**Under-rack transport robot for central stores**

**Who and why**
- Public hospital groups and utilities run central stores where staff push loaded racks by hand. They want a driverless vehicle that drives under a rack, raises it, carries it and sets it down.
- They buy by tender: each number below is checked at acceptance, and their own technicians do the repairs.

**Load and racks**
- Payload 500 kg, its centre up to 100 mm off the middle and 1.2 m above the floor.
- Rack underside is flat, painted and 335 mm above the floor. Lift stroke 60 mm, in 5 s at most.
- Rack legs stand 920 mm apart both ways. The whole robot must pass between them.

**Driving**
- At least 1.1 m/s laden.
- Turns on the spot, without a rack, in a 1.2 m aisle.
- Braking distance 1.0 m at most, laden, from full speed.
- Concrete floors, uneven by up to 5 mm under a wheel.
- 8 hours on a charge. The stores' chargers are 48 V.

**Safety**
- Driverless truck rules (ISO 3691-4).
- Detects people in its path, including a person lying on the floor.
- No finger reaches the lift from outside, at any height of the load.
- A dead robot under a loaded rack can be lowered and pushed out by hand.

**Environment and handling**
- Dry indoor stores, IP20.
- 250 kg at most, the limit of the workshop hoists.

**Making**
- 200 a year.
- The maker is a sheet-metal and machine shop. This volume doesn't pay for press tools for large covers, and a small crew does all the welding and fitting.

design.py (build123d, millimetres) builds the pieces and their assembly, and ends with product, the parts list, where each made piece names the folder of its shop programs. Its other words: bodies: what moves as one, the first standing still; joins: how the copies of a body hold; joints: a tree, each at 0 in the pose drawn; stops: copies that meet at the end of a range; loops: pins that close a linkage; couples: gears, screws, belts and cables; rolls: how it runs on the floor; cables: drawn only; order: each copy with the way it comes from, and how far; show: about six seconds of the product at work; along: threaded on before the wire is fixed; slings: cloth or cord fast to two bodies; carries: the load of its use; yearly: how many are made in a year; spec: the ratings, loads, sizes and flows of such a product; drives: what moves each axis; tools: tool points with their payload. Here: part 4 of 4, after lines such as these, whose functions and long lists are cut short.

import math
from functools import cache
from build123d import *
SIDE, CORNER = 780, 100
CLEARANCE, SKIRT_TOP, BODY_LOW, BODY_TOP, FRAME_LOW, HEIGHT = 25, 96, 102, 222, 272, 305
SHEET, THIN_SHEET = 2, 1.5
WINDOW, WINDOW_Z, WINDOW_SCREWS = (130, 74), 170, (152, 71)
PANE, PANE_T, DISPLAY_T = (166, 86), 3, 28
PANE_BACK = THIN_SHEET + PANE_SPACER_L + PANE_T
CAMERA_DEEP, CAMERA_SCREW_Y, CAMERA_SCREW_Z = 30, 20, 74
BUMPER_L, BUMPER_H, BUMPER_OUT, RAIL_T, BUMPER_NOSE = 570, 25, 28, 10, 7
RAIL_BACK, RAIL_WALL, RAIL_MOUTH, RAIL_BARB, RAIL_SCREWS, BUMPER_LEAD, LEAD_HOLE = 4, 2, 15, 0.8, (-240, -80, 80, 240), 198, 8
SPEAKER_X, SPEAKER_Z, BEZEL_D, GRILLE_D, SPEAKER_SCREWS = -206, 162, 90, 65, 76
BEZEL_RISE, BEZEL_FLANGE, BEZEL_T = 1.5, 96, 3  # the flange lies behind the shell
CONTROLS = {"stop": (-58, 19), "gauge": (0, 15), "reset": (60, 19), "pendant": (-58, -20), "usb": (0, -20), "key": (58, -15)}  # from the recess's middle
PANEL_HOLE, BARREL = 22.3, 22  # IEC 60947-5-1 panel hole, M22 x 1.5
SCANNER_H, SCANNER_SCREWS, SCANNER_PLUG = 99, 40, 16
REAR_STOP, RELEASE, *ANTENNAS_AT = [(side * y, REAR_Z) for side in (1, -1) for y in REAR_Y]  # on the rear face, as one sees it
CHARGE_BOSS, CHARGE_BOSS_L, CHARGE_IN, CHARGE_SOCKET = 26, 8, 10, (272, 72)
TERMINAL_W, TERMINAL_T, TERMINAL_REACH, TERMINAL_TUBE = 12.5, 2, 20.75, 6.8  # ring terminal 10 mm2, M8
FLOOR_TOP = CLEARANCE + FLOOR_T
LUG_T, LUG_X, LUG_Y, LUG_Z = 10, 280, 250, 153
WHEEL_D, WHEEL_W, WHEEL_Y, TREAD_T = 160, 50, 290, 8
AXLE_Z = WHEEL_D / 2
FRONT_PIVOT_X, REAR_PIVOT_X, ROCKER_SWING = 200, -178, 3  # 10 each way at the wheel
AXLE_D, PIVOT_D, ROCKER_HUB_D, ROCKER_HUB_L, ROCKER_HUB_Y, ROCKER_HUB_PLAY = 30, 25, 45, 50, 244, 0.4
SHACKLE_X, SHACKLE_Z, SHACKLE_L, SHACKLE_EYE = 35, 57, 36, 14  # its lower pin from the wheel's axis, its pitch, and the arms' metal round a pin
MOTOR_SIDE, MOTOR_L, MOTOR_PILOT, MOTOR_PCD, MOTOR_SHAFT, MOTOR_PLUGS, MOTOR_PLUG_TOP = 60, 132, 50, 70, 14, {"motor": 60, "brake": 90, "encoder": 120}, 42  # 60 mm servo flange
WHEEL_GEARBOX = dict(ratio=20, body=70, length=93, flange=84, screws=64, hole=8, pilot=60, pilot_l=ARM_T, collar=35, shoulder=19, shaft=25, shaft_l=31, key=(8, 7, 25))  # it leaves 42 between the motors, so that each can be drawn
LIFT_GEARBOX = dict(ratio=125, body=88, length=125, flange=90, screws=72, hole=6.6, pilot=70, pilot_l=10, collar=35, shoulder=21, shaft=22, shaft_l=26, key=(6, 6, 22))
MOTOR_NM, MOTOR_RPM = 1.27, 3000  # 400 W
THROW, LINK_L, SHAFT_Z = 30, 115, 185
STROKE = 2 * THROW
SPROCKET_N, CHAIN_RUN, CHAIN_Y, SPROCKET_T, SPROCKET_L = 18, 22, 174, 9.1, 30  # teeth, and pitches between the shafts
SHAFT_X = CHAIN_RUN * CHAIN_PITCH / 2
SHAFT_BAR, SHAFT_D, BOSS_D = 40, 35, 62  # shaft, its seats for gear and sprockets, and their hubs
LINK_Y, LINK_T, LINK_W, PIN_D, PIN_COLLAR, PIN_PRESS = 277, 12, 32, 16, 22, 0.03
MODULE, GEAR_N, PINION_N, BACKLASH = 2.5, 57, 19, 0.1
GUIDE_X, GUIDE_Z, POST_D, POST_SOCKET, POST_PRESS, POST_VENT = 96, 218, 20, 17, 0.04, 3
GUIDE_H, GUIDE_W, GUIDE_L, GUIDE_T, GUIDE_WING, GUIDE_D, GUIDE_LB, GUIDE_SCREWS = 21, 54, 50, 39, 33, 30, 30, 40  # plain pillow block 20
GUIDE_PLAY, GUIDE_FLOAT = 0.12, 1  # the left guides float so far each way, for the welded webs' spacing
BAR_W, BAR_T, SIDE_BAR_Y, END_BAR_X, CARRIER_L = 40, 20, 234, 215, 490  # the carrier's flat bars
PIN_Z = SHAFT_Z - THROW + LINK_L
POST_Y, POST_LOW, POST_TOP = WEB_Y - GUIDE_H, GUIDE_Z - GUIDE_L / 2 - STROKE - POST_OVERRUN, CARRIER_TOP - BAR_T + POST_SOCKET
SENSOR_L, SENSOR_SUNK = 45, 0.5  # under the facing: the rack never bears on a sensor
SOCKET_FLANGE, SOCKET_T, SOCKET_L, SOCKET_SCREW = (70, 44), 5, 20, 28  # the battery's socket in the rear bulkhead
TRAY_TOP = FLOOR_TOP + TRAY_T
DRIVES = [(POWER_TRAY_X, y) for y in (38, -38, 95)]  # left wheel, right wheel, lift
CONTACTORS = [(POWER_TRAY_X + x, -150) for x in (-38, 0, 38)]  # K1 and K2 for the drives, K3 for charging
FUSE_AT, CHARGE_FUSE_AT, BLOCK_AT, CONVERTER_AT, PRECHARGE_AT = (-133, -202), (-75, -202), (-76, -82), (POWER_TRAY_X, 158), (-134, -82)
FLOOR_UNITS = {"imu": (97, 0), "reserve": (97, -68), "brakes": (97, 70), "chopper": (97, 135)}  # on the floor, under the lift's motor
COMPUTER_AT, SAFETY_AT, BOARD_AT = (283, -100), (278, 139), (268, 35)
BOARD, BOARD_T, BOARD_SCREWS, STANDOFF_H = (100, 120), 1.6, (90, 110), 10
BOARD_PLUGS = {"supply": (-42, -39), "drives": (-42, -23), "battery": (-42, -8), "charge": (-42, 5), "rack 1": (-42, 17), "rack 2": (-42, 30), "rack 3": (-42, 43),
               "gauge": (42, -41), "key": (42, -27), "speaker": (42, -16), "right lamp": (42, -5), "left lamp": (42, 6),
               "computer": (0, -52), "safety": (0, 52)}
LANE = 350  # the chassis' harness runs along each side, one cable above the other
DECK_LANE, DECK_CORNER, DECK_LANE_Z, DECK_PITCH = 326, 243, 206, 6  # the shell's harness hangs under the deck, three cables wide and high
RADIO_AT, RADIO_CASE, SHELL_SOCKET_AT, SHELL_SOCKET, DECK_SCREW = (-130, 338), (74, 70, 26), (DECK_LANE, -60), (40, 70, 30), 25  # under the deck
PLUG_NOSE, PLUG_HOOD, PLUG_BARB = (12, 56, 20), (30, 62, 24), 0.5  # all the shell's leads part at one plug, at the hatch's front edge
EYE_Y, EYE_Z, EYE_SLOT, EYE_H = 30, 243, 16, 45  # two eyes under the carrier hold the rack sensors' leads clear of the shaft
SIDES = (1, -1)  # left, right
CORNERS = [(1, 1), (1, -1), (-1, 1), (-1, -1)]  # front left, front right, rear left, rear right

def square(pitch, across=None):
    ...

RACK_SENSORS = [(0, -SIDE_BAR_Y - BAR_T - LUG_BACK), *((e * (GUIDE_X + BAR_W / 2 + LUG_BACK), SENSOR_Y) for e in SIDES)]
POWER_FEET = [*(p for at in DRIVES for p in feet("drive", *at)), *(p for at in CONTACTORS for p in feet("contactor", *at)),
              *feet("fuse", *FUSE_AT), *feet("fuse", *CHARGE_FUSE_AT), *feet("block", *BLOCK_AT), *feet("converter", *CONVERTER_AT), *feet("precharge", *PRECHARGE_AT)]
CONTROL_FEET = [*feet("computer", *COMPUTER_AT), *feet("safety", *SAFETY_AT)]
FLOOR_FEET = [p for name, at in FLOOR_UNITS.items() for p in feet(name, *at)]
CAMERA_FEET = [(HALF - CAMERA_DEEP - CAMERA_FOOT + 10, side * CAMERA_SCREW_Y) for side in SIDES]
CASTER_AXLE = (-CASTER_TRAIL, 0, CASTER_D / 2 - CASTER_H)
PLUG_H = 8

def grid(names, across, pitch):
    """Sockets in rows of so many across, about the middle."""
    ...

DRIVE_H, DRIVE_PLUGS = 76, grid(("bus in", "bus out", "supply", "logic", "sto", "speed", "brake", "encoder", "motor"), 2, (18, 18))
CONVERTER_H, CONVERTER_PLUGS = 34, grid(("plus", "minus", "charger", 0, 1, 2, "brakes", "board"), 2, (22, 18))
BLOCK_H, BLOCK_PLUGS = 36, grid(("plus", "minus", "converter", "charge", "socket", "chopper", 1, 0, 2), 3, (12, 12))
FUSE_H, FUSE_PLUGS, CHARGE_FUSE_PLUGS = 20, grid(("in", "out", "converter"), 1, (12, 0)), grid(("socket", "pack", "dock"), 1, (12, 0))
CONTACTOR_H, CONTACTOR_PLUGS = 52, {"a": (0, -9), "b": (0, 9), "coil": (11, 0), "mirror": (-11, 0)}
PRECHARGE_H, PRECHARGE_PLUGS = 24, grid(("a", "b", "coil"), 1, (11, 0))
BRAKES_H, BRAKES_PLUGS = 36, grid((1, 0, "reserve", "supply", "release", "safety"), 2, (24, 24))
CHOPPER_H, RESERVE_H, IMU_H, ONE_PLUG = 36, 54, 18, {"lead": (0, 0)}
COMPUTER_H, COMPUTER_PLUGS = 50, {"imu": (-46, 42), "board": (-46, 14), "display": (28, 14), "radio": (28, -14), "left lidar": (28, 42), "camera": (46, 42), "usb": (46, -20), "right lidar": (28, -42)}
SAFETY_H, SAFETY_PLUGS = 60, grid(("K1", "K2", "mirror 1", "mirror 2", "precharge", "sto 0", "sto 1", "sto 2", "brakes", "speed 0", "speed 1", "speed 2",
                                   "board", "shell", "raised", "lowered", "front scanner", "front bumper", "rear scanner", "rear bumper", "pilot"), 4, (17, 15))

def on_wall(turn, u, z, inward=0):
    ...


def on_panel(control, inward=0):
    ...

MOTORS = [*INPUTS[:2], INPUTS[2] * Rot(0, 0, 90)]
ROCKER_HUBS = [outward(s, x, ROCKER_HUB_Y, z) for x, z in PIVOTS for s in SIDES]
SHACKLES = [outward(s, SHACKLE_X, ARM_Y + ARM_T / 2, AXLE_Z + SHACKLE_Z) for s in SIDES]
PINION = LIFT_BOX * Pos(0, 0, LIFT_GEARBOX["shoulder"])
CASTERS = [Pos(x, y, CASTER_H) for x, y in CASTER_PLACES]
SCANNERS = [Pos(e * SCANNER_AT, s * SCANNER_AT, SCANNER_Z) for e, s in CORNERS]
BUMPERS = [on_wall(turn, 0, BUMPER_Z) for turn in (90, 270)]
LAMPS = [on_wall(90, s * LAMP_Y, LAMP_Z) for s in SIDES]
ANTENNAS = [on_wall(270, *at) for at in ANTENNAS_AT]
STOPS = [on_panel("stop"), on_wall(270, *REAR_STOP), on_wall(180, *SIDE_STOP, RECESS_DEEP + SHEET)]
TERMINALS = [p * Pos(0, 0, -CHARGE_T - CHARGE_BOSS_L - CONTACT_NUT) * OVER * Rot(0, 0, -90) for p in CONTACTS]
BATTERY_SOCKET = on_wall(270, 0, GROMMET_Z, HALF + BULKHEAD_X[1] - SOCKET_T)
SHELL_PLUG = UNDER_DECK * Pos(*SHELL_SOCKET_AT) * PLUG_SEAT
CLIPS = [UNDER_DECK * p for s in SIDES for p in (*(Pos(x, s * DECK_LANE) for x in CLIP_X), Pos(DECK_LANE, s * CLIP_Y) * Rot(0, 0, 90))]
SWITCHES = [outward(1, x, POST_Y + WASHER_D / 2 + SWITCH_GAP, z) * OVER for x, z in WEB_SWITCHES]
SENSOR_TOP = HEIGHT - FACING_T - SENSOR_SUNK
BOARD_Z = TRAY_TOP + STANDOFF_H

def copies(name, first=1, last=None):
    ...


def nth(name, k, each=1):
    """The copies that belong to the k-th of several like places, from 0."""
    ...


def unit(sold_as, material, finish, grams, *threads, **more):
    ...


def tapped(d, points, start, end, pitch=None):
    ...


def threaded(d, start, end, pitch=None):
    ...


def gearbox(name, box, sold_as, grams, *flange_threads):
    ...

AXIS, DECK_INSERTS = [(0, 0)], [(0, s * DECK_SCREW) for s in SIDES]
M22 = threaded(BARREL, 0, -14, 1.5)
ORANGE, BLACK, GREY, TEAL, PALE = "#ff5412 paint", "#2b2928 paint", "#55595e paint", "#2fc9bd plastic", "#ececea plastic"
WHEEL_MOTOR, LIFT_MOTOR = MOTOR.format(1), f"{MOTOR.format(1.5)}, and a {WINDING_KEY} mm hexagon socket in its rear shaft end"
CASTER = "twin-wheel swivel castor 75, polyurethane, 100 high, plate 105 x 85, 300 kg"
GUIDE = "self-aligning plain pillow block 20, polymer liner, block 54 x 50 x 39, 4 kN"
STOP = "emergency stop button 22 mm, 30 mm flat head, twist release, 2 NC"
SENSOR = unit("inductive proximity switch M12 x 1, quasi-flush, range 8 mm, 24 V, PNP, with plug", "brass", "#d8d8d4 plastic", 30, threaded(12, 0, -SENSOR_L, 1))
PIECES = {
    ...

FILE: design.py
    "Floating guide": unit(f"{GUIDE}, floating {GUIDE_FLOAT} each way", "aluminium", "aluminium", 200, tapped(6, square(GUIDE_SCREWS), 0, 12)),
    "Bellows": unit("folding bellows with stiffeners, U-shaped, 16 shut and 85 open, with an adhesive frame at each end", "fabric, coated with polyurethane", "black rubber", 300),
    "Sprocket": unit(f"sprocket 10B-1, {SPROCKET_N} teeth, bore {SHAFT_D}, keyway 10", "steel C45", "steel", 690),
    "Chain": unit(f"roller chain 10B-1, simplex, {2 * CHAIN_RUN + SPROCKET_N} pitches", "steel", "grey steel", 935),
    "Buffer": unit("rubber buffer 20 x 15, stud M6", "rubber", "black rubber", 14, threaded(6, 0, 1 - LUG_T)),
    **dict.fromkeys(("Front buffer", "Rear buffer"), unit("rubber buffer 20 x 20, stud M6", "rubber", "black rubber", 16, threaded(6, 0, 1 - LUG_T))),
    "Terminal boot": unit("insulating cap for an M8 stud", "rubber", "black rubber", 3),
    "Cable clip": unit("self-adhesive wire saddle 20 x 20", "pa6", "white plastic", 3),
    "Grommet": unit("rubber grommet 40 x 32 for 6 mm plate", "rubber", "black rubber", 9),
    "Caster plate": unit(CASTER, "steel", "zinc steel", 700),
    "Caster fork": unit(CASTER, "steel", "zinc steel", 480),
    "Caster wheels": unit(CASTER, "polyurethane on steel", "#b8862b plastic", 1000),
    "Servo motor case": unit(WHEEL_MOTOR, "aluminium", "black paint", 1450),
    "Servo motor rotor": unit(WHEEL_MOTOR, "steel", "steel", 400),
    "Lift motor case": unit(LIFT_MOTOR, "aluminium", "black paint", 1450),
    "Lift motor rotor": unit(LIFT_MOTOR, "steel", "steel", 400),
    **gearbox("Wheel gearbox", WHEEL_GEARBOX, "planetary gearbox 20:1 for wheel drives, size 70, 44 N m, 3 kN radial", 2600, tapped(8, square(WHEEL_GEARBOX["screws"]), 0, -10)),
    **gearbox("Lift gearbox", LIFT_GEARBOX, "planetary gearbox 125:1 for pinion drives, size 90, 125 N m, tapered roller output bearings, 5.5 kN radial", 5000),  # the teeth press with 4.8 kN at peak

    "Battery": unit("lithium iron phosphate battery 48 V 30 Ah, with BMS protection, thermistors, shunt, a remote on/off contact and a separate one-way charge port", "steel", "#24476e paint", 16000),
    "Battery socket": unit("blind-mate drawer connector 80 A, 3 poles and 5 signals, floating, touch-proof", "pa6", "black plastic", 90),
    "Reserve battery": unit("NiMH battery 24 V 2 Ah, with charge control and fuse", "abs", "#24476e paint", 620),
    "Main fuse": unit("covered fuse holder 58 V with two fuses: 50 A and 10 A", "pa6", "black plastic", 60),
    "Charge fuse": unit("covered fuse holder 58 V with two fuses of 20 A", "pa6", "black plastic", 50),
    "Contactor": unit("sealed contactor 48 V 100 A, coil 24 V, with mirror contact", "pa6", "black plastic", 200),
    "Precharge relay": unit("precharge relay 48 V with resistor 22 ohm 25 W, coil 24 V", "pa6", "black plastic", 60),
    "Bus block": unit("two-pole distribution block 100 A with four branch fuses of 25 A", "pa6", "grey plastic", 130),
    "Brake chopper": unit("brake chopper 48 V, on at 60 V, with resistor 2 ohm, 100 W, 2 kJ a stop, and thermal cut-out", "aluminium", "aluminium", 380),
    "Brake relay": unit("safety brake relay 24 V, two force-guided channels for two brakes, with a release input", "pc", "yellow plastic", 160),
    "Converter": unit("DC-DC converter 48 V to 24 V 240 W, with two diode-coupled inputs and five fused outputs", "aluminium", "aluminium", 520),
    "Servo drive": unit("servo drive 48 V, 12 A, 36 A peak, CAN, with 24 V logic supply, two-channel STO, safe brake output, ready contact, quick-stop input and encoder loop-through", "aluminium", "#30343a paint", 420),
    "Navigation computer": unit("fanless computer 24 V 25 W with PoE ports", "aluminium", "black anodised aluminium", 950),
    "Safety controller": unit("safety controller 24 V 6 W, two channels, with a speed monitor for three encoders", "pc", "yellow plastic", 420),
    "Inertial sensor": unit("inertial sensor 5 V 0.5 W, USB", "aluminium", "red paint", 60),
    "Radio": unit("Wi-Fi client, PoE 4 W", "aluminium", "#30343a paint", 240, tapped(4, DECK_INSERTS, 0, -4.5)),
    "Shell socket": unit("modular connector socket, 40 signals and 3 shielded data ports, keyed", "pa6", "grey plastic", 80, tapped(4, DECK_INSERTS, 0, -4.5)),
    "Shell plug": unit("modular connector plug, 40 signals and 3 shielded data ports, keyed, with latches", "pa6", "grey plastic", 60),
    "Antenna": unit("Wi-Fi puck antenna, M22", "abs", "black plastic", 35, M22),
    "Safety scanner": unit("safety laser scanner 270 degrees, 24 V 4 W", "pc", TEAL, 700, tapped(5, square(SCANNER_SCREWS), 0, 10)),
    "Lidar": unit("navigation lidar, PoE 6 W", "pc", "#6fb9d2 plastic", 420, tapped(5, square(SCANNER_SCREWS), 0, 10)),
    "Depth camera": unit("depth camera, USB 3 W", "pc", "#a2a0a0 plastic", 110, tapped(4, [(s * CAMERA_SCREW_Y, 0) for s in SIDES], -CAMERA_DEEP, 8 - CAMERA_DEEP)),
    "Display": unit("5.5 inch display with brass inserts, USB 3 W", "abs", "black plastic", 320, tapped(3, square(*WINDOW_SCREWS), 0, -8)),
    "Speaker": unit("voice speaker with stored message, grille and brass inserts, 24 V 5 W", "abs", "#3f3b3d plastic", 190, tapped(3, square(SPEAKER_SCREWS), 0, -6)),
    "Lamp": unit("dome signal lamp 46 mm, LED, 24 V 1 W, green", "pc", "#4fa012 plastic", 30, M22),
    "Stop button body": unit(STOP, "pa6", "#8e8a8a plastic", 14, M22),
    "Pale stop head": unit(STOP, "pa6", PALE, 9),
    "Red stop head": unit(STOP, "pa6", "red plastic", 9),
    "Stop contacts": unit(STOP, "pa6", "grey plastic", 28),
    "Key switch": unit("panel key switch 22 mm, 2 positions, maintained, 3 NO, 24 V", "zinc alloy", PALE, 60, M22),
    "Brake release": unit("panel key switch 22 mm, 2 positions, maintained, 1 NO and 2 NC, 24 V", "zinc alloy", PALE, 60, M22),
    "Charge socket": unit("panel socket for a hand charger, 2 poles, 60 V 20 A, with a pilot contact that the plug opens first, touch-proof, M22", "pa6", "black plastic", 25, M22),
    "Reset button": unit("panel push button 22 mm, momentary, 24 V", "stainless steel 304", PALE, 36, M22),
    "Battery gauge": unit("battery gauge 24 V 0.5 W, CAN, M22", "abs", PALE, 25, M22),
    "Pendant socket": unit("panel socket for a jog pendant, M22", "pa6", PALE, 20, M22),
    "USB socket": unit("panel socket USB A, M22", "pa6", PALE, 20, M22),
    "Safety edge": unit("safety edge 25 x 18 for a C rail, 570 long, 8.2 kohm", "rubber EPDM", "#454545 rubber", 250),
    "Lift switch": {**SENSOR, "bought": "inductive safety switch M12 x 1, flush, range 4 mm, 24 V, two OSSD outputs, with plug"},
    "Rack sensor": SENSOR,
}

# Bodies and joints
HANDS, ARMS = ("left", "right"), ["Left rocker arm-1", "Right rocker arm-1", *copies("Rear rocker arm", 1, 2)]
ROCKERS = [*(f"{hand} rocker" for hand in HANDS), *(f"{hand} rear rocker" for hand in HANDS)]
PLACES = ("front left", "front right", "rear left", "rear right")
Y, Z = [0, 1, 0], [0, 0, 1]
BODIES, JOINTS, LOOPS, COUPLES = {"chassis": []}, [], [], []


def hinge(body, on, at, axis, members, **more):
    BODIES[body] = members
    JOINTS.append({"name": body, "type": "hinge", "on": on, "moves": body, "at": list(at), "axis": axis, **more})


def rocker(k, *carried, **more):
    members = [ARMS[k], *(f"{name}-{k + 1}" for name in ("Rocker hub", "Shackle bush", "Caster pad", "Caster plate")), *nth("Pivot bush", k, 2), *nth("Caster screw", k, 4)]
    hinge(ROCKERS[k], "chassis", (ROCKER_HUBS[k] * Pos(0, 0, ROCKER_HUB_L / 2)).position, Y, [*members, *carried], **more)


for k, (hand, s) in enumerate(zip(HANDS, SIDES)):
    one = lambda *names: [f"{name}-{k + 1}" for name in names]
    rocker(k, *one("Wheel gearbox housing", "Servo motor case"), *nth("Wheel gearbox screw", k, 4), *nth("Motor screw", k, 4),
           range=[-ROCKER_SWING, ROCKER_SWING], holds_by="load")  # it stands on the floor with wheel and caster, and the floor's bumps swing it
    rocker(k + 2)
    hinge(f"{hand} shackle", ROCKERS[k], SHACKLES[k].position, Y, [*nth("Shackle pin", k, 2), *nth("Shackle plate", k, 2)])
    LOOPS.append({"between": [f"{hand} shackle", ROCKERS[k + 2]], "at": list(SHACKLES[k].position + (0, 0, SHACKLE_L)), "axis": Y})
    hinge(f"{hand} wheel", f"{hand} rocker", (0, s * WHEEL_Y, AXLE_Z), Y, one("Wheel gearbox output", "Wheel key", "Wheel hub", "Wheel tread", "End washer", "End screw"))
    hinge(f"{hand} rotor", f"{hand} rocker", MOTORS[k].position, Y, one("Servo motor rotor", "Wheel gearbox input", "Clamping screw"))
    COUPLES.append({"follows": f"{hand} rotor", "drive": f"{hand} wheel", "ratio": WHEEL_GEARBOX["ratio"], "between": one("Wheel gearbox input", "Wheel gearbox output"), "unit": True})

for k, place in enumerate(PLACES):
    hinge(f"{place} swivel", ROCKERS[k], CASTERS[k].position, Z, nth("Caster fork", k))
    hinge(f"{place} caster", f"{place} swivel", CASTERS[k].position + CASTER_AXLE, Y, nth("Caster wheels", k))

# The cranks turn so that the chain's lower run pulls and its upper run is slack. The chain is closed with the keyways of both shafts upright, which times them.
for k, (name, e) in enumerate((("lift crank", 1), ("rear crank", -1))):
    members = [c for piece in ("Bearing inner ring", "Spacer ring", "Crank key", "Crank", "Crank circlip", "Crank pin", "Link circlip") for c in nth(piece, k, 2)]
    members += [*nth("Sprocket", k), *nth("Sprocket key", k), *nth("Hub circlip", k), *(["Rear shaft-1"] if k else ["Front shaft-1", "Gear-1", "Gear key-1", "Hub circlip-3"])]
    hinge(name, "chassis", (e * SHAFT_X, 0, SHAFT_Z), [0, -1, 0], members, **({} if k else {"range": [0, 180]}))
hinge("pinion", "chassis", PINION.position, [0, -1, 0], ["Lift gearbox output-1", "Pinion key-1", "Pinion-1", "End washer-3", "End screw-3"])
hinge("lift rotor", "chassis", MOTORS[2].position, [0, -1, 0], ["Lift motor rotor-1", "Lift gearbox input-1", "Clamping screw-3"])
COUPLES += [{"follows": "pinion", "drive": "lift crank", "ratio": -GEAR_N / PINION_N, "between": ["Pinion-1", "Gear-1"]},
            {"follows": "lift rotor", "drive": "pinion", "ratio": LIFT_GEARBOX["ratio"], "between": ["Lift gearbox input-1", "Lift gearbox output-1"], "unit": True},
            {"follows": "rear crank", "drive": "lift crank", "between": ["Sprocket-2", "Sprocket-1"], "belt": "Chain-1"}]
BODIES["carrier"] = [*copies("Side bar", 1, 2), *copies("Post bar", 1, 2), *copies("End bar", 1, 2), *copies("Carrier pin", 1, 4), *copies("Link circlip", 5, 8),
                     *copies("Guide post", 1, 4), *copies("Dowel", 1, 2), "Centre bar-1", *copies("Sensor lug", 1, 3), *copies("End washer", 4, 7), *copies("End screw", 4, 7),
                     "Jacking plate-1", "Plate facing-1", *copies("Plate lug", 1, 2), *copies("Apron", 1, 2), *copies("Foot screw", 1, 8), *copies("Plate screw", 1, 3),
                     *copies("Rack sensor", 1, 3), *copies("Sensor nut", 3, 5), *copies("Cable eye", 1, 2), *copies("Eye screw", 1, 2)]
JOINTS.append({"name": "lift", "type": "slide", "on": "chassis", "moves": "carrier", "at": [GUIDE_X, POST_Y, GUIDE_Z], "axis": Z})
for k, (place, (e, s)) in enumerate(zip(PLACES, CORNERS)):
    x, y = e * SHAFT_X, s * (LINK_Y + LINK_T / 2)
    hinge(f"{place} link", "lift crank" if e > 0 else "rear crank", (x, y, SHAFT_Z - THROW), Y, [*nth("Link", k), *nth("Link bush", k, 2)])
    LOOPS.append({"between": [f"{place} link", "carrier"], "at": [x, y, PIN_Z], "axis": Y})


def pairs(how, first, second):
    """Joins, copy by copy; a single copy on one side is joined to all on the other."""
    count = max(len(first), len(second))
    return [[first[k * len(first) // count], second[k * len(second) // count], how] for k in range(count)]


WEBS, BULKHEADS, BAY_WALLS, BELLOWS = (copies(name, 1, 2) for name in ("Web", "Bulkhead", "Bay wall", "Bellows"))
FLOOR_FITTINGS = ["Motor wall-1", "Harness ring-1", *BAY_WALLS, *copies("Battery runner", 1, 2)]
JOINS = [
    *pairs("weld", WEBS + BULKHEADS + FLOOR_FITTINGS + copies("Charge post", 1, 2), ["Floor-1"]), *pairs("weld", BULKHEADS, WEBS * 2),
    *pairs("weld", BAY_WALLS, ["Bulkhead-2"]), *pairs("weld", copies("Charge post", 1, 2), BAY_WALLS),
    *pairs("weld", copies("Lug", 1, 6) + copies("Corner lug", 1, 4) + copies("Lifting lug", 1, 4), WEBS * 7),
    *pairs("weld", ["Sensor lug-1", *copies("Plate lug", 1, 2)], ["Side bar-2"]), *pairs("weld", [*copies("Sensor lug", 2, 3), *["Centre bar-1"] * 2], copies("Post bar", 1, 2) * 2),
    *pairs("weld", copies("Rocker hub", 1, 4) + copies("Caster pad", 1, 4), ARMS * 2),
    *pairs("weld", copies("Post bar", 1, 2) + copies("End bar", 1, 2), copies("Side bar", 1, 2) * 4),
    *pairs("weld", ["Skirt ledge-1", *copies("Skirt tab", 1, 8)], ["Skirt-1"]),
    *pairs("weld", ["Deck-1", "Recess box-1", "Stop pocket-1", *copies("Shell rib", 1, 3), *copies("Door post", 1, 2), *copies("Lidar mask", 1, 2)], ["Shell-1"]),
    *pairs("weld", ["Neck-1", *copies("Door post", 1, 2), *copies("Lidar mask", 1, 2)], ["Deck-1"]),
    *pairs("weld", ["Frame rim-1", *copies("Frame rib", 1, 2)], ["Frame top-1"]), ["Frame soffit-1", "Frame rim-1", "weld"],
    *pairs("press", copies("Dowel", 1, 2), copies("End bar", 1, 2)),
    *pairs("press", copies("Guide post", 1, 4), copies("Post bar", 1, 2)),
    *pairs("press", copies("Case bush", 1, 2), copies("Motor plate", 1, 2)),
    *pairs("press", copies("Terminal boot", 1, 2), copies("Contact nut", 3, 4)),
    *pairs("press", copies("Pivot bush", 1, 8), copies("Rocker hub", 1, 4)),
    *pairs("press", copies("Shackle bush", 1, 4), ARMS),
    *([pin, plate, "press"] for k in range(2) for pin in nth("Shackle pin", k, 2) for plate in nth("Shackle plate", k, 2)),
    *pairs("press", copies("Link bush", 1, 8), copies("Link", 1, 4)),
    *pairs("press", copies("Crank pin", 1, 4), copies("Crank", 1, 4)),
    *pairs("press", copies("Carrier pin", 1, 4), copies("Side bar", 1, 2) * 2),
    *pairs("press", copies("Bearing inner ring", 1, 4), ["Front shaft-1", "Rear shaft-1"]),
    *pairs("clamp", [*copies("Wheel gearbox input", 1, 2), "Lift gearbox input-1"], [*copies("Servo motor rotor", 1, 2), "Lift motor rotor-1"]),
    *pairs("overmould", copies("Wheel tread", 1, 2), copies("Wheel hub", 1, 2)),
    *pairs("snap", copies("Safety edge", 1, 2), copies("Bumper rail", 1, 2)),
    *pairs("snap", copies("Grommet", 1, 2), ["Bulkhead-1", "Harness ring-1"]), ["Shell plug-1", "Shell socket-1", "snap"], ["Hole plug-1", "Shell-1", "snap"],
    *pairs("glue", BELLOWS, ["Jacking plate-1"]), *pairs("glue", BELLOWS, copies("Bellows foot", 1, 2)), *pairs("glue", copies("Cable clip", 1, len(CLIPS)), ["Deck-1"]),
    ["Plate facing-1", "Jacking plate-1", "glue"], *pairs("glue", copies("Door pad", 1, 2), ["Battery door-1"]),
]

# Order of assembly
ABOVE, BELOW, FRONT, REAR, LEFT, RIGHT = (0, 0, 1), (0, 0, -1), (1, 0, 0), (-1, 0, 0), (0, 1, 0), (0, -1, 0)


def put(what, way=None, travel=60):
    return {"put": [what] if isinstance(what, str) else what, **({"from": list(way), "travel": travel} if way else {})}


def group(name, way, travel, *steps):
    """Built aside, then put in."""
    return [{"group": name, "steps": list(steps)}, put(f"@{name}", way, travel)]


def rocker_steps(k, out, inward):
    return [put(ARMS[k]), put(nth("Rocker hub", k), out), put(nth("Caster pad", k), BELOW),
            put(f"Pivot bush-{2 * k + 1}", inward, 30), put(f"Pivot bush-{2 * k + 2}", out, 30), put(nth("Shackle bush", k), out, 30)]


def drive_steps(k, out, inward):
    one = lambda *names: [f"{name}-{k + 1}" for name in names]
    return [*group(f"{HANDS[k]} drive", out, 400,
                   *rocker_steps(k, out, inward),
                   *group(f"{HANDS[k]} shackle", inward, 30, put(f"Shackle plate-{2 * k + 1}"), put(nth("Shackle pin", k, 2), out, 30)),
                   *group(ROCKERS[k + 2], out, 80, *rocker_steps(k + 2, out, inward)), put(f"Shackle plate-{2 * k + 2}", out, 30),
                   put(one("Wheel gearbox housing", "Wheel gearbox output", "Wheel gearbox input"), inward, 70), put(nth("Wheel gearbox screw", k, 4), out),
                   put(one("Servo motor case", "Servo motor rotor"), inward), put(nth("Motor screw", k, 4), inward, 150),
                   put(one("Clamping screw"), REAR if k else FRONT), put(one("Wheel key"), ABOVE),
                   *group(f"{HANDS[k]} wheel", out, 60, put(one("Wheel hub")), put(one("Wheel tread"), out)),
                   put(one("End washer"), out), put(one("End screw"), out)),
            put([f"Pivot circlip-{k + 1}", f"Pivot circlip-{k + 3}"], out, 20)]


def bearing_steps(k, out):
    one = lambda *names: [f"{name}-{k + 1}" for name in names]
    return [*group(f"{PLACES[k]} bearing", out, 80, put(nth("Bearing housing" if k % 2 else "Floating housing", k // 2)), put(one("Bearing inner ring", "Bearing outer ring"), out), put(one("Bearing circlip"), out)),
            put(nth("Housing screw", k, 4), out), put(one("Spacer ring"), out), put(one("Crank key"), ABOVE, 80),
            *group(f"{PLACES[k]} crank", out, 60, put(one("Crank")), put(one("Crank pin"), out)), put(one("Crank circlip"), out, 30)]


def link_steps(k, out, inward):
    return [*group(f"{PLACES[k]} link", out, 40, put(nth("Link", k)), put(nth("Link bush", k, 2), inward, 30)), put([f"Link circlip-{k + 1}", f"Link circlip-{k + 5}"], out, 20)]


def scanner_steps(k, scanner):
    return [*group(f"{PLACES[k]} scanner", ABOVE, 160, put(nth("Scanner bracket", k)), put(scanner, ABOVE), put(nth("Scanner screw", k, 4), BELOW)),
            put(nth("Bracket screw", k, 2), ABOVE, 140)]


def charge_steps(k):
    return [*group(f"{HANDS[k]} pole", REAR, 60, put(nth("Charge block", k)), put(nth("Charge contact", k), REAR), put(nth("Contact nut", k), FRONT)),
            put(nth("Charge block screw", k, 2), REAR),
            *({"put": [copy], "path": [[16, 0, 0], [0, 0, 200]]} for copy in (f"Ring terminal-{k + 1}", f"Contact nut-{k + 3}", f"Terminal boot-{k + 1}"))]


WAYS = [(LEFT, RIGHT), (RIGHT, LEFT)] * 2  # outward and inward at each corner
POWER_SCREWS, CONTROL_SCREWS = len(POWER_FEET), len(POWER_FEET + CONTROL_FEET + CAMERA_FEET)  # the last unit screw on each tray
ORDER = [
    put("Floor-1"), put(WEBS, ABOVE, 220), put(BULKHEADS, ABOVE, 220), put(FLOOR_FITTINGS, ABOVE, 220), put(copies("Charge post", 1, 2), ABOVE, 220),
    put(["Lug-1", "Lug-3", "Lug-5", "Corner lug-1", "Corner lug-3"], LEFT, 160), put(["Lug-2", "Lug-4", "Lug-6", "Corner lug-2", "Corner lug-4"], RIGHT, 160),
    put(copies("Lifting lug", 1, 4), ABOVE), put(copies("Grommet", 1, 2), FRONT), put([*copies("Buffer", 1, 2), *copies("Front buffer", 1, 2), *copies("Rear buffer", 1, 2)], BELOW, 30),
    put(copies("Pivot axle", 1, 2), LEFT, 620), put(copies("Axle keeper", 1, 2), ABOVE, 200), put(copies("Keeper screw", 1, 4), LEFT, 40),
    *group("power tray", ABOVE, 220, put("Power tray-1"),
           put([*copies("Servo drive", 1, 3), *copies("Contactor", 1, 3), "Main fuse-1", "Charge fuse-1", "Bus block-1", "Converter-1", "Precharge relay-1"], ABOVE), put(copies("Unit screw", 1, POWER_SCREWS), ABOVE, 100)),
    put(copies("Tray screw", 1, 4), ABOVE, 220), put(["Inertial sensor-1", "Reserve battery-1", "Brake relay-1", "Brake chopper-1"], ABOVE, 220),
    put(copies("Unit screw", CONTROL_SCREWS + 1, CONTROL_SCREWS + len(FLOOR_FEET)), ABOVE, 220), put("Battery socket-1", REAR, 200), put(copies("Socket screw", 1, 2), REAR, 200),
    *drive_steps(0, LEFT, RIGHT), *drive_steps(1, RIGHT, LEFT),
    *(put([*nth("Caster plate", k), *nth("Caster fork", k), *nth("Caster wheels", k)], BELOW, 110) for k in range(4)), put(copies("Caster screw", 1, 16), BELOW, 120),
    *group("skirt", ABOVE, 230, put("Skirt-1"), put(copies("Skirt tab", 1, 8), BELOW), put("Skirt ledge-1", ABOVE),
           put("Bumper rail-1", FRONT), put(copies("Rail screw", 1, 4), REAR), put("Safety edge-1", FRONT),
           put("Bumper rail-2", REAR), put(copies("Rail screw", 5, 8), FRONT), put("Safety edge-2", REAR), put("Charge socket-1", REAR), put("Panel nut-13", FRONT)),

    put(copies("Skirt washer", 1, 8), ABOVE, 220), put(copies("Skirt screw", 1, 8), ABOVE, 220), *charge_steps(0), *charge_steps(1),
    put(copies("Harness fork", 1, 4), ABOVE, 220), put(copies("Fork screw", 1, 4), BELOW),
    *group("control tray", ABOVE, 220, put("Control tray-1"), put(["Navigation computer-1", "Safety controller-1", "Camera bracket-1"], ABOVE),
           put(copies("Unit screw", POWER_SCREWS + 1, CONTROL_SCREWS), ABOVE, 100),
           put(copies("Board standoff", 1, 4), ABOVE, 100), put("Interface board-1", ABOVE, 100), put(copies("Board screw", 1, 4), ABOVE, 100)),
    put(copies("Tray screw", 5, 8), ABOVE, 220), put("Depth camera-1", FRONT), put(copies("Camera screw", 1, 2), REAR, 30),
    put("Battery strap-1", ABOVE), put(copies("Strap screw", 1, 2), ABOVE),
    *group("front shaft", ABOVE, 220, put("Front shaft-1"), put(["Gear key-1", "Sprocket key-1"], ABOVE),
           *group("gear case", RIGHT, 200, put("Motor plate-1"), put("Case bush-1", RIGHT, 30), put(copies("Case pillar", 1, 3), RIGHT), put(copies("Motor plate screw", 1, 3), LEFT),
                  put(["Lift gearbox housing-1", "Lift gearbox output-1", "Lift gearbox input-1"], LEFT, 70), put(copies("Lift gearbox screw", 1, 4), LEFT, 140),
                  put(["Lift motor case-1", "Lift motor rotor-1"], LEFT), put(copies("Motor screw", 9, 12), LEFT, 150), put("Clamping screw-3", REAR),
                  {"put": ["Pinion key-1"], "path": [[0, 0, 8], [0, -60, 0]]}, put("Pinion-1", RIGHT), put("End washer-3", RIGHT), put("End screw-3", RIGHT), put("Gear-1", RIGHT, 70),
                  *group("outer plate", RIGHT, 40, put("Motor plate-2"), put("Case bush-2", LEFT, 30)), put(copies("Motor plate screw", 4, 6), RIGHT)),
           put("Hub circlip-3", RIGHT, 120), put("Sprocket-1", LEFT, 120), put("Hub circlip-1", LEFT, 90)),
    *group("rear shaft", ABOVE, 140, put("Rear shaft-1"), put("Sprocket key-2", ABOVE), put("Sprocket-2", LEFT, 120), put("Hub circlip-2", LEFT, 90)),
    *(step for k in range(4) for step in bearing_steps(k, WAYS[k][0])),
    {"put": ["Chain-1"], "in_place": "opened"},
    *group("tensioner", ABOVE, 80, put("Tensioner bracket-1"), put("Tensioner shoe-1", BELOW), put(copies("Shoe screw", 1, 2), ABOVE)),
    {"put": copies("Tensioner screw", 1, 2), "path": [[0, -120, 0], [0, 0, 100]]},
    *group("carrier", ABOVE, 200, put("Side bar-1"), put([*copies("Post bar", 1, 2), *copies("End bar", 1, 2)], RIGHT), put("Side bar-2", RIGHT),
           put(["Centre bar-1", *copies("Plate lug", 1, 2), *copies("Sensor lug", 1, 3)], ABOVE),
           put(["Carrier pin-1", "Carrier pin-3"], LEFT), put(["Carrier pin-2", "Carrier pin-4"], RIGHT), put(copies("Guide post", 1, 4), BELOW), put(copies("Dowel", 1, 2), ABOVE),
           put([*copies("Guide block", 1, 2), *copies("Floating guide", 1, 2)], BELOW, 130), put(copies("End washer", 4, 7), BELOW), put(copies("End screw", 4, 7), BELOW),
           put(copies("Cable eye", 1, 2), BELOW), put(copies("Eye screw", 1, 2), ABOVE), put(copies("Rack sensor", 1, 3), BELOW), put(copies("Sensor nut", 3, 5), BELOW)),
    put([*nth("Guide screw", 0, 4), *nth("Guide screw", 2, 4)], LEFT), put([*nth("Guide screw", 1, 4), *nth("Guide screw", 3, 4)], RIGHT),
    *(step for k in range(4) for step in link_steps(k, *WAYS[k])),
    put(copies("Lift switch", 1, 2), LEFT), put(copies("Sensor nut", 1, 2), LEFT),
    *(step for k, scanner in enumerate(("Lidar-1", "Safety scanner-1", "Safety scanner-2", "Lidar-2")) for step in scanner_steps(k, scanner)),
    *group("shell", ABOVE, 220, put("Shell-1"), put("Recess box-1", LEFT), put("Stop pocket-1", RIGHT), put(copies("Shell rib", 1, 3), BELOW), put(copies("Door post", 1, 2), FRONT),
           put("Deck-1", ABOVE), put("Neck-1", ABOVE), put(copies("Lidar mask", 1, 2), BELOW, 130), put("Control panel-1", RIGHT),
           put(["Stop button body-3", "Red stop head-2"], LEFT), put("Panel nut-14", RIGHT), put("Hole plug-1", LEFT),
           put(["Stop button body-1", "Pale stop head-1"], RIGHT), put(["Key switch-1", "Reset button-1", "Battery gauge-1", "Pendant socket-1", "USB socket-1"], RIGHT),
           put(copies("Panel nut", 1, 6), LEFT), put("Stop contacts-1", LEFT),
           put(["Stop button body-2", "Red stop head-1"], REAR), put([*copies("Antenna", 1, 2), "Brake release-1"], REAR), put(copies("Panel nut", 9, 12), FRONT), put("Stop contacts-2", FRONT),
           put(copies("Lamp", 1, 2), FRONT), put(copies("Panel nut", 7, 8), REAR),
           put("Window gasket-1", REAR), put(copies("Pane spacer", 1, 4), REAR), put("Window pane-1", REAR), put("Display-1", REAR), put(copies("Window screw", 1, 4), FRONT),
           put("Speaker bezel-1", LEFT), put("Speaker-1", LEFT), put(copies("Speaker screw", 1, 4), RIGHT),
           put(["Radio-1", "Shell socket-1", *copies("Cable clip", 1, len(CLIPS))], BELOW, 130), put(copies("Deck screw", 1, 4), ABOVE), put("Stop contacts-3", RIGHT)),
    {"put": ["Shell plug-1"], "path": [[-22, 0, 0], [0, 0, 120]]},
    put(copies("Frame post", 1, 4), ABOVE, 90),
    *group("top frame", ABOVE, 60, put("Frame top-1"), put(["Frame rim-1", *copies("Frame rib", 1, 2)], BELOW), put("Frame soffit-1", BELOW),
           put(copies("Bellows foot", 1, 2), ABOVE), put(copies("Bellows screw", 1, 8), BELOW)),
    put(copies("Frame washer", 1, 4), ABOVE), put(copies("Frame screw", 1, 4), ABOVE),
    *group("plate", ABOVE, 110, put("Jacking plate-1"), put("Plate facing-1", ABOVE), put(copies("Apron", 1, 2), BELOW), put(copies("Foot screw", 1, 8), BELOW, 100), put(BELLOWS, BELOW, 100)),
    put(copies("Plate screw", 1, 3), ABOVE),
    put("Battery-1", REAR, 240), *group("door", REAR, 60, put("Battery door-1"), put(copies("Door pad", 1, 2), FRONT)), put(copies("Door screw", 1, 4), REAR),
]

# Cables: straight runs between corners; a corner names only the coordinates that change. They keep 20 from chain and gear
# Red and black 48 V leads are single wires; every other cable holds all the cores of its unit, return included
BEND = 3.3  # bend radius, in diameters
END = "as at the cable's end"
RED, DARK, SIGNAL, MOTOR_LEAD, DATA = "red plastic", "black plastic", "grey plastic", "orange plastic", "blue plastic"


def cable(d, finish, start, end, *corners, first="chassis", fast=1):
    """The first `fast` points, the start included, move with the body that it starts on."""
    points = [start]
    for corner in corners:
        points.append(Vector(*(far if corner.get(k) == END else corner.get(k, here) for k, here, far in zip("xyz", points[-1], end))))
    points.append(end)
    ways = [(b - a).normalized() for a, b in zip(points, points[1:])]
    through = [(first, points[0], ways[0])]
    for k, (corner, before, after) in enumerate(zip(points[1:], ways, ways[1:]), 1):
        cut, body = BEND * d * math.tan(math.radians(before.get_angle(after)) / 2), first if k < fast else "chassis"
        through += [(body, corner - before * cut, before), (body, corner + after * cut, after)]
    through.append(("chassis", points[-1], ways[-1]))
    return {"d": d, "finish": finish, "through": [[body, [round(v, 2) for v in at], [round(v, 3) for v in way]] for body, at, way in through]}


def to(**changed):
    return changed


def plugs(at, sockets, high, base=TRAY_TOP):
    return {name: Vector(at[0] + x, at[1] + y, base + high + PLUG_H) for name, (x, y) in sockets.items()}


def behind(place, deep, u=0, v=0):
    return (place * Pos(u, v, -deep)).position


def beside(stud, way):
    """A second, thin wire on a contactor's stud."""
    return stud + Vector(way) * 4 - Vector(0, 0, PLUG_H / 2)


def lane_end(side, across, level):
    """Where a lead of the shell's harness enters the socket; across and level count from the harness's middle."""
    return Vector(DECK_LANE + across * DECK_PITCH, SHELL_SOCKET_AT[1] + side * SHELL_SOCKET[1] / 2, DECK_LANE_Z + level * DECK_PITCH)


def round_corner(side, across):
    """From the clips of one side, between frame post and scanner, to those at the front."""
    corner = round(DECK_CORNER + 0.4 * across * DECK_PITCH)
    return [to(x=corner), to(x=END, y=side * corner)]


DRIVE = [plugs(at, DRIVE_PLUGS, DRIVE_H) for at in DRIVES]
K1, K2, K3 = (plugs(at, CONTACTOR_PLUGS, CONTACTOR_H) for at in CONTACTORS)
FUSE, CHARGE_FUSE = plugs(FUSE_AT, FUSE_PLUGS, FUSE_H), plugs(CHARGE_FUSE_AT, CHARGE_FUSE_PLUGS, FUSE_H)
BLOCK, CONVERTER = plugs(BLOCK_AT, BLOCK_PLUGS, BLOCK_H), plugs(CONVERTER_AT, CONVERTER_PLUGS, CONVERTER_H)
PRECHARGE, BRAKES = plugs(PRECHARGE_AT, PRECHARGE_PLUGS, PRECHARGE_H), plugs(FLOOR_UNITS["brakes"], BRAKES_PLUGS, BRAKES_H, FLOOR_TOP)
IMU, RESERVE, CHOPPER = (plugs(FLOOR_UNITS[name], ONE_PLUG, high, FLOOR_TOP)["lead"] for name, high in (("imu", IMU_H), ("reserve", RESERVE_H), ("chopper", CHOPPER_H)))
COMPUTER, SAFETY = plugs(COMPUTER_AT, COMPUTER_PLUGS, COMPUTER_H), plugs(SAFETY_AT, SAFETY_PLUGS, SAFETY_H)
IO = plugs(BOARD_AT, BOARD_PLUGS, BOARD_T - PLUG_H, BOARD_Z)
PACK = {name: behind(BATTERY_SOCKET, SOCKET_T + SOCKET_L, u, v) for name, (u, v) in (("plus", (10, 10)), ("minus", (0, 10)), ("charge", (10, 0)), ("bus", (-10, 5)))}
HAND_CHARGER = {name: behind(on_wall(270, *CHARGE_SOCKET), deep, 0, up) for name, deep, up in (("plus", 30, BARREL / 2 - 1), ("minus", 24, BARREL / 2 - 1), ("pilot", 34, 0))}
STUDS = [(p * Pos(TERMINAL_REACH, 0, TERMINAL_TUBE / 2)).position for p in TERMINALS]
SERVO = [{name: (p * Pos(MOTOR_PLUG_TOP, 0, -z)).position for name, z in MOTOR_PLUGS.items()} for p in MOTORS]
SCANNER_ENDS, BUMPER_ENDS, SWITCH_ENDS = [behind(p, SCANNER_PLUG) for p in SCANNERS], [behind(p, 6, -BUMPER_LEAD) for p in BUMPERS], [behind(p, SENSOR_L) for p in SWITCHES]
RACK_ENDS = [Vector(x, y, SENSOR_TOP - SENSOR_L) for x, y in RACK_SENSORS]
PANEL = {name: behind(on_panel(name), 28, *((5, 18) if name == "stop" else (0, BARREL / 2 - 1) if v > 0 else (BARREL / 2 - 1, 0))) for name, (_, v) in CONTROLS.items()}
RADIO = {name: Vector(RADIO_AT[0] + end * RADIO_CASE[0] / 2, DECK_LANE + across * DECK_PITCH, DECK_LANE_Z) for name, end, across in (("inner", -1, -1), ("outer", -1, 1), ("lan", 1, 0))}
LANE_CORNER = [to(x=290), to(x=360, y=280)]  # between the left lidar's lead and the caster
HOOD = {name: behind(SHELL_PLUG, PLUG_HOOD[2] / 2, u - PLUG_HOOD[0] / 2, v)
        for name, (u, v) in grid(("radio", "key", "speaker", "release", "safety", "usb", "display", "gauge", "right lamp", "left lamp"), 5, (14, 12)).items()}

CABLES = [
    # 48 V: battery, fuse, K1, K2, bus block, drives and chopper; the precharge relay lies across K2
    cable(5.5, RED, PACK["plus"], FUSE["in"], to(x=-160), to(x=END, y=END, z=110)),
    cable(5.5, RED, FUSE["out"], K1["a"], to(z=120), to(x=END, y=END)),
    cable(5.5, RED, K1["b"], K2["a"], to(z=120), to(x=END, y=END)),
    cable(5.5, RED, K2["b"], BLOCK["plus"], to(z=120), to(x=END, y=END)),
    cable(5.5, DARK, PACK["minus"], BLOCK["minus"], to(x=-100), to(x=END, y=END)),
    cable(7, DARK, BLOCK[0], DRIVE[0]["supply"], to(z=150), to(x=END, y=END)),
    cable(7, DARK, BLOCK[1], DRIVE[1]["supply"], to(z=150), to(x=END, y=END)),
    cable(7, DARK, BLOCK[2], DRIVE[2]["supply"], to(z=150), to(x=END, y=END)),
    cable(6, DARK, BLOCK["chopper"], CHOPPER, to(z=115), to(x=5, y=0, z=140), to(x=END, y=END, z=95)),
    cable(3, RED, beside(K2["a"], RIGHT), PRECHARGE["a"], to(y=-180), to(x=-130, z=100), to(x=END, y=END)),
    cable(3, RED, beside(K2["b"], LEFT), PRECHARGE["b"], to(y=-130), to(x=END, y=END)),
    # Charging: by the contacts and K3, or by the hand charger's socket, to the battery's own charge port
    cable(5, RED, STUDS[1], K3["b"], to(z=130), to(x=END, y=END)),
    cable(5, RED, K3["a"], CHARGE_FUSE["dock"], to(z=120), to(x=END, y=END)),
    cable(5, RED, PACK["charge"], CHARGE_FUSE["pack"], to(x=-165), to(x=-115, y=-155, z=110), to(x=END, y=END, z=80)),
    cable(5, DARK, STUDS[0], BLOCK["charge"], to(z=125), to(x=-205, y=160, z=115), to(x=END, y=END, z=185)),
    cable(4, RED, beside(K3["b"], LEFT), CONVERTER["charger"], to(y=-125), to(x=-130, y=-80, z=140), to(y=95), to(x=END, y=END, z=90)),
    cable(4, RED, HAND_CHARGER["plus"], CHARGE_FUSE["socket"], to(z=90), to(x=-320, y=-245, z=140), to(x=END, y=END, z=80)),
    cable(4, DARK, HAND_CHARGER["minus"], BLOCK["socket"], to(z=95), to(x=-280, y=-205, z=150), to(x=END, y=END, z=110)),
    cable(3, SIGNAL, HAND_CHARGER["pilot"], SAFETY["pilot"], to(x=-345), to(y=-315), to(x=-290, y=-LANE, z=105), to(x=360), to(y=-140), to(x=END, y=END, z=120)),
    # 24 V
    cable(3, RED, FUSE["converter"], CONVERTER["plus"], to(z=125), to(x=END, y=END)),
    cable(3, DARK, BLOCK["converter"], CONVERTER["minus"], to(z=95), to(x=-155), to(y=105), to(x=END, y=END)),
    cable(5, DARK, CONVERTER["board"], IO["supply"], to(z=95), to(x=-50, y=105, z=115), to(y=-10), to(x=0, z=110), to(x=END, y=END)),
    cable(4, DARK, CONVERTER["brakes"], BRAKES["supply"], to(z=120), to(x=END, y=END, z=135)),
    cable(3, DARK, CONVERTER[0], DRIVE[0]["logic"], to(z=90), to(y=90, z=135), to(x=END, y=END)),
    cable(3, DARK, CONVERTER[1], DRIVE[1]["logic"], to(z=85), to(y=120, z=125), to(x=END, y=END, z=140)),
    cable(3, DARK, CONVERTER[2], DRIVE[2]["logic"], to(z=90), to(x=END, y=120, z=135), to(y=END)),
    cable(4, DARK, RESERVE, BRAKES["reserve"], to(z=140), to(y=END)),
    cable(5, DARK, IO["computer"], COMPUTER["board"], to(z=105), to(x=END, y=END, z=115)),
    cable(5, DARK, IO["safety"], SAFETY["board"], to(z=125), to(x=END, y=END)),
    # Motors, encoders and brakes
    cable(7, MOTOR_LEAD, SERVO[0]["motor"], DRIVE[0]["motor"], to(z=160), to(x=END, y=END, z=145), first="left rocker"),
    cable(5, SIGNAL, SERVO[0]["encoder"], DRIVE[0]["encoder"], to(z=160), to(x=END, y=END), first="left rocker"),
    cable(4, DARK, SERVO[0]["brake"], BRAKES[0], to(z=150), to(x=END, y=END, z=115), first="left rocker"),
    cable(7, MOTOR_LEAD, SERVO[1]["motor"], DRIVE[1]["motor"], to(z=160), to(x=END, y=END, z=145), first="right rocker"),
    cable(5, SIGNAL, SERVO[1]["encoder"], DRIVE[1]["encoder"], to(z=160), to(x=END, y=END, z=140), first="right rocker"),
    cable(4, DARK, SERVO[1]["brake"], BRAKES[1], to(z=150), to(x=END, y=END, z=130), first="right rocker"),
    cable(7, MOTOR_LEAD, SERVO[2]["motor"], DRIVE[2]["motor"], to(x=30), to(x=END, y=END, z=140)),
    cable(5, SIGNAL, SERVO[2]["encoder"], DRIVE[2]["encoder"], to(x=30), to(x=END, y=END, z=135)),
    cable(4, DARK, SERVO[2]["brake"], DRIVE[2]["brake"], to(x=25), to(x=END, y=END, z=135)),
    # Stop circuit, through the eyes of bulkhead and ring
    cable(3, SIGNAL, SAFETY["K1"], K1["coil"], to(z=120), to(x=170, y=55, z=110), to(y=10), to(x=-165, y=-15), to(x=END, y=END)),
    cable(3, SIGNAL, SAFETY["K2"], K2["coil"], to(z=125), to(x=165, y=10), to(x=-45), to(z=100), to(y=-75, z=110), to(x=END, y=END)),
    cable(3, SIGNAL, SAFETY["mirror 1"], K1["mirror"], to(z=145), to(x=195, y=0, z=115), to(x=105, z=100), to(x=-165, z=115), to(x=END, y=END, z=110)),
    cable(3, SIGNAL, SAFETY["mirror 2"], K2["mirror"], to(z=120), to(x=160, y=5), to(x=-35), to(x=-95, y=-20), to(y=-90, z=110), to(x=END, y=END)),
    cable(3, SIGNAL, SAFETY["precharge"], PRECHARGE["coil"], to(z=125), to(x=210, y=-5), to(x=-35), to(x=END, y=END)),
    cable(3, SIGNAL, SAFETY["brakes"], BRAKES["safety"], to(z=120), to(x=155, y=0, z=115), to(x=END, y=END)),
    cable(4, SIGNAL, SAFETY["sto 0"], DRIVE[0]["sto"], to(z=130), to(x=215, y=-5), to(x=-40), to(x=-55, z=140), to(x=END, y=END)),
    cable(4, SIGNAL, SAFETY["sto 1"], DRIVE[1]["sto"], to(z=140), to(x=180, y=0, z=130), to(x=-70), to(x=END, y=END, z=140)),
    cable(4, SIGNAL, SAFETY["sto 2"], DRIVE[2]["sto"], to(z=130), to(x=165, y=5), to(x=-80), to(x=END, y=END, z=140)),
    cable(4, SIGNAL, SAFETY["speed 0"], DRIVE[0]["speed"], to(z=125), to(x=235, y=105), to(x=170, y=5), to(x=-45), to(x=END, y=END, z=145)),
    cable(4, SIGNAL, SAFETY["speed 1"], DRIVE[1]["speed"], to(z=155), to(y=-10), to(z=125), to(x=5), to(z=160), to(x=-45), to(x=END, y=END)),
    cable(4, SIGNAL, SAFETY["speed 2"], DRIVE[2]["speed"], to(z=125), to(x=190, y=55, z=120), to(x=160, y=-5), to(x=-35), to(x=-80, z=145), to(x=END, y=END)),
    # CAN, K3's coil, inertial sensor and camera
    cable(3, DATA, IO["drives"], DRIVE[0]["bus in"], to(z=85), to(x=165, y=0, z=125), to(x=-65), to(x=END, y=END, z=135)),
    cable(3, DATA, DRIVE[0]["bus out"], DRIVE[2]["bus in"], to(z=135), to(y=END)),
    cable(3, DATA, DRIVE[2]["bus out"], DRIVE[1]["bus in"], to(z=140), to(y=END)),
    cable(3, DATA, IO["battery"], PACK["bus"], to(z=90), to(x=160, y=0, z=115), to(x=100, y=20, z=120), to(x=-115, y=END), to(x=-160, z=END)),
    cable(3, SIGNAL, IO["charge"], K3["coil"], to(z=90), to(x=165, y=5, z=110), to(x=120, z=100), to(x=END, z=110), to(y=-10, z=90), to(y=END, z=115)),
    cable(3, DATA, IMU, COMPUTER["imu"], to(z=65), to(x=150, y=-15, z=120), to(x=170, y=-5), to(x=END, y=END)),
    cable(3, DATA, behind(on_wall(90, -34, CAMERA_SCREW_Z), CAMERA_DEEP), COMPUTER["camera"], to(x=END), to(z=105), to(y=END)),
    # Scanners, safety edges and lift switches; those from the rear lie in the forks
    cable(5, DATA, SCANNER_ENDS[0], COMPUTER["left lidar"], to(z=115), to(x=365), to(y=END), to(x=END)),
    cable(5, DARK, SCANNER_ENDS[1], SAFETY["front scanner"], to(z=125), to(x=365), to(y=END), to(x=END)),
    cable(5, DARK, SCANNER_ENDS[2], SAFETY["rear scanner"], to(z=130), to(x=-290, y=LANE), *LANE_CORNER, to(y=180), to(x=END, y=END)),
    cable(5, DATA, SCANNER_ENDS[3], COMPUTER["right lidar"], to(z=115), to(x=-215, y=-LANE), to(x=360), to(y=END), to(x=END)),
    cable(3, DARK, BUMPER_ENDS[0], SAFETY["front bumper"], to(x=370), to(y=-120), to(z=120), to(y=END), to(x=END)),
    cable(3, DARK, BUMPER_ENDS[1], SAFETY["rear bumper"], to(x=-366), to(z=135), to(x=-LANE, y=290), to(x=-290, y=LANE), *LANE_CORNER, to(y=200), to(x=END, y=END)),
    cable(3, SIGNAL, SWITCH_ENDS[0], SAFETY["lowered"], to(y=LANE), to(x=20), to(x=60, z=125), *LANE_CORNER, to(y=210), to(x=END, y=END)),
    cable(3, SIGNAL, SWITCH_ENDS[1], SAFETY["raised"], to(y=LANE), to(z=140), *LANE_CORNER, to(y=220), to(x=END, y=END)),
    # The shell's harness, clipped under the deck before the shell goes on
    cable(4, DARK, behind(STOPS[1], 45, 0, 13), lane_end(-1, -1, 1), to(x=-325), to(y=-285, z=END), to(x=-260), to(y=DECK_PITCH - DECK_LANE), *round_corner(-1, -1)),
    cable(3, SIGNAL, behind(on_wall(270, *RELEASE), 34), lane_end(-1, 0, 1), to(x=-340), to(x=-255, y=-DECK_LANE, z=END), *round_corner(-1, 0)),
    cable(3, SIGNAL, behind(on_wall(0, SPEAKER_X, SPEAKER_Z), THIN_SHEET + BEZEL_T + 32), lane_end(-1, -1, 0), to(y=DECK_PITCH - DECK_LANE), to(x=-145, z=END), *round_corner(-1, -1)),
    cable(4, DARK, PANEL["stop"], lane_end(-1, 0, 0), to(z=END), to(x=35, y=-DECK_LANE), *round_corner(-1, 0)),
    cable(3, SIGNAL, PANEL["gauge"], lane_end(-1, 1, 1), to(z=190), to(x=75, y=-DECK_LANE - DECK_PITCH, z=END), *round_corner(-1, 1)),
    cable(3, SIGNAL, PANEL["reset"], lane_end(-1, 1, 0), to(z=END), to(x=125, y=-DECK_LANE - DECK_PITCH), *round_corner(-1, 1)),
    cable(4, SIGNAL, PANEL["pendant"], lane_end(-1, -1, -1), to(x=-30), to(y=-335, z=165), to(y=DECK_PITCH - DECK_LANE, z=END), *round_corner(-1, -1)),
    cable(3, DATA, PANEL["usb"], lane_end(-1, 0, -1), to(x=30), to(y=-DECK_LANE, z=END), *round_corner(-1, 0)),
    cable(3, SIGNAL, PANEL["key"], lane_end(-1, 1, -1), to(x=95), to(y=-DECK_LANE - DECK_PITCH, z=END), *round_corner(-1, 1)),
    cable(3, SIGNAL, behind(LAMPS[1], 22), lane_end(-1, 2, -1), to(x=END), to(y=-100, z=END)),
    cable(3, SIGNAL, behind(LAMPS[0], 22), lane_end(1, 2, -1), to(x=END), to(y=-15, z=END)),
    cable(4, DATA, behind(on_wall(90, 40, WINDOW_Z), PANE_BACK + DISPLAY_T), lane_end(1, 1, -1), to(x=END), to(y=-20, z=END)),
    cable(3, DARK, behind(ANTENNAS[0], 16), RADIO["inner"], to(x=-320), to(y=265), to(x=-265, y=300), to(x=-240, y=END, z=END)),
    cable(3, DARK, behind(ANTENNAS[1], 16), RADIO["outer"], to(x=-350), to(x=-315, y=275, z=190), to(x=-275, y=295), to(x=-255, y=END, z=END)),
    cable(5, DATA, RADIO["lan"], lane_end(1, 0, 0), *round_corner(1, 0)),
    cable(4, DARK, behind(STOPS[2], 28, 5, 18), lane_end(1, -1, 1), to(z=END), to(x=END, y=DECK_CORNER)),
    # From the shell's plug
    cable(3, SIGNAL, HOOD["gauge"], IO["gauge"], to(z=110), to(x=END, y=END, z=55)),
    cable(3, SIGNAL, HOOD["key"], IO["key"], to(z=135), to(x=END, y=END, z=55)),
    cable(3, SIGNAL, HOOD["speaker"], IO["speaker"], to(z=135), to(x=END, y=END, z=55)),
    cable(3, SIGNAL, HOOD["right lamp"], IO["right lamp"], to(z=135), to(x=END, y=END, z=60)),
    cable(3, SIGNAL, HOOD["left lamp"], IO["left lamp"], to(z=135), to(x=END, y=END, z=60)),
    cable(4, DATA, HOOD["display"], COMPUTER["display"], to(z=120), to(x=END, y=END, z=105)),
    cable(3, DATA, HOOD["usb"], COMPUTER["usb"], to(z=145), to(x=END, y=END, z=100)),
    cable(5, DATA, HOOD["radio"], COMPUTER["radio"], to(z=115), to(x=END, y=END)),
    cable(6, DARK, HOOD["safety"], SAFETY["shell"], to(z=175), to(x=END, y=END, z=135)),
    cable(3, SIGNAL, HOOD["release"], BRAKES["release"], to(z=115), to(x=END, y=10), to(y=END, z=85)),
    # Rack sensors: through the carrier's two eyes, then in a loop that opens as it rises
    cable(3, SIGNAL, RACK_ENDS[0], IO["rack 1"], to(z=EYE_Z), to(y=-190), to(x=55, y=EYE_Y), to(x=END_BAR_X + 20), to(x=285, y=END), to(z=170), to(x=END), first="carrier", fast=5),
    cable(3, SIGNAL, RACK_ENDS[1], IO["rack 2"], to(z=EYE_Z + 3.5), to(x=155, y=EYE_Y), to(x=END_BAR_X + 20), to(x=285, y=END), to(z=170), to(x=END), first="carrier", fast=4),
    cable(3, SIGNAL, RACK_ENDS[2], IO["rack 3"], to(z=EYE_Z - 3.5), to(x=45, y=EYE_Y), to(x=END_BAR_X + 20), to(x=285, y=END), to(z=170), to(x=END), first="carrier", fast=4),
]

WHEEL_NM = MOTOR_NM * WHEEL_GEARBOX["ratio"] * 0.92
WHEEL_PEAK = 44  # current limit in the drives, for the gearboxes' rating
LIFT_RATIO = LIFT_GEARBOX["ratio"] * GEAR_N / PINION_N
LIFT_NM, LIFT_PEAK = 250, 320  # current limits in the drive, which the keys and teeth bear; the rated load asks 163
PAYLOAD = 500

product = {
    "name": "Jacking warehouse AGV",
    "yearly": 200,
    "pieces": PIECES,
    "bodies": BODIES,
    "joins": JOINS,
    "joints": JOINTS,
    "loops": LOOPS,
    "couples": COUPLES,
    "stops": [{"joint": f"{hand} rocker", "at": way * ROCKER_SWING, "between": [arm, f"{buffer}-{k + 1}"]}
              for k, hand in enumerate(HANDS) for way, arm, buffer in ((1, ARMS[k + 2], "Buffer"), (-1, ARMS[k], "Front buffer"), (-1, ARMS[k + 2], "Rear buffer"))],
    "slings": [[copy, "chassis", "carrier"] for copy in BELLOWS],
    "drives": [
        *({"joint": f"{hand} wheel", "by": [f"Servo motor case-{k + 1}", f"Servo motor rotor-{k + 1}"], "rated": round(WHEEL_NM), "peak": WHEEL_PEAK,
           "speed": 6 * MOTOR_RPM / WHEEL_GEARBOX["ratio"], "brake": True} for k, hand in enumerate(HANDS)),
        {"joint": "lift crank", "by": ["Lift motor case-1", "Lift motor rotor-1"], "rated": LIFT_NM, "peak": LIFT_PEAK, "speed": 6 * MOTOR_RPM / LIFT_RATIO, "brake": True}],
    "tools": [{"on": "Plate facing-1", "at": [0, 0, HEIGHT], "payload_kg": PAYLOAD}],
    "carries": [{"on": ["Plate facing-1"], "newtons": round(9.81 * PAYLOAD)}],
    "rolls": {"along": [1, 0, 0], "wheels": [*([f"{hand} wheel", f"Wheel tread-{k + 1}"] for k, hand in enumerate(HANDS)),
                                             *([f"{place} caster", f"Caster wheels-{k + 1}"] for k, place in enumerate(PLACES))]},
    "order": ORDER,
    "show": [{"move": {"roll": 300}, "seconds": 1.2}, {"light": True, "seconds": 0.3}, {"move": {"lift crank": 180}, "seconds": 1.8},
             {"move": {"roll": 700}, "seconds": 1.4}, {"move": {"lift crank": 0}, "seconds": 1.5}, {"move": {"roll": 400}, "seconds": 1}],
    "spec": {"size": [SIDE + 2 * BUMPER_OUT, SIDE, HEIGHT], "grams": 200000,
             "volts": 48, "run_hours": 8, "ip": 20,
             "work": [{"drive": "lift crank", "by": "motor", "out": "lift", "travel": STROKE, "newtons": round(9.81 * PAYLOAD), "rated": 1000 * LIFT_NM}]},
    # Rails: 48 V from the battery's load port, which the key switches on and off: one of its poles is led across the interface board to the pack's remote contact.
    #   The 50 A fuse, then K1 and K2 in series, pass it on 10 mm2 to the bus block. Its 25 A fuses feed the three servo drives and the brake chopper on pairs of 4 mm2.
    #   Both wheels at peak torque and full speed draw 38 A; the lift runs only at standstill. Each motor has a cable for its windings, its encoder and its brake.
    #   The 10 A fuse feeds the converter, which stays on at a stop: 24 V, 10 A for the drives' logic, the brake relay and the interface board, which fuses it
    #   for computer, safety controller and field.
    # Charging, 15 A: by the contacts and K3, or by the hand charger's socket, each through a 20 A fuse to the battery's charge port, which gives no current back.
    #   No charger reaches K1 or the drives, so with the key off or the battery out they are dead. The contacts are dead until K3 closes; they feed the converter's
    #   second input through a diode, so that the dock wakes the controls of a robot whose battery has cut off.
    # Safety controller. In: three stop buttons, safety edges, scanners, reset button, pendant, brake release, the key's third pole, the charge socket's pilot contact,
    #   the mirror contacts of K1 and K2, each drive's ready contact (in its STO cable), all three encoders and both lift switches.
    #   Speed, direction and lift position choose the scanners' fields; the short field, in reverse, under a rack or at the charger, allows 0.3 m/s.
    #   Out: quick stop and STO of each drive, the wheels' brake relay, the precharge relay, K1 and K2.
    #   While the hand charger's plug is in or the key is off, K1 and K2 stay open, STO acts and all brakes are on.
    #   The wheel drives limit every start to 0.9 m/s2.
    #   A stop is of category 1: the drives brake at 0.9 m/s2 into the battery, and with 1 N m at most, like the wheels' spring brakes; at standstill, or as soon as
    #   the ramp is missed or a drive isn't ready, STO acts and the brakes drop.
    #   Stop buttons and edges then open K1 and K2 as well. The chopper takes what a full or parted battery can't: 560 J from full speed, 300 J from the lift.
    #   To start, both mirror contacts must be shut; K1 closes, the precharge relay fills the drives through 22 ohm (2.4 A), and only then K2 closes.
    # Brakes: the lift's hangs on its own drive's safe brake output, 24 V 0.4 A, which opens it only while that motor has torque. A trip, a blown fuse or STO sets it,
    #   and the safety controller gives STO if the lift's encoder moves unasked. It is on while the robot travels, and the wheels' brakes are on while it lifts.
    # Brake release: its key holds STO and frees the wheels' brakes from the reserve battery, so that a dead robot can be pushed. The lift's brake stays on:
    #   a dead lift is wound down against it (1.5 N m, 188 turns at most) by a hexagon key through the plugged hole in the left side, so the load can't run away.
    # Interface board: rack sensors and the key's second pole in; lamps, speaker and K3 out; CAN to computer, safety controller, drives, battery and gauge,
    #   terminated in the computer and in the last drive.
    # Computer: lidars and radio by PoE; camera, display, inertial sensor and service socket by USB.
    "cables": CABLES,
}
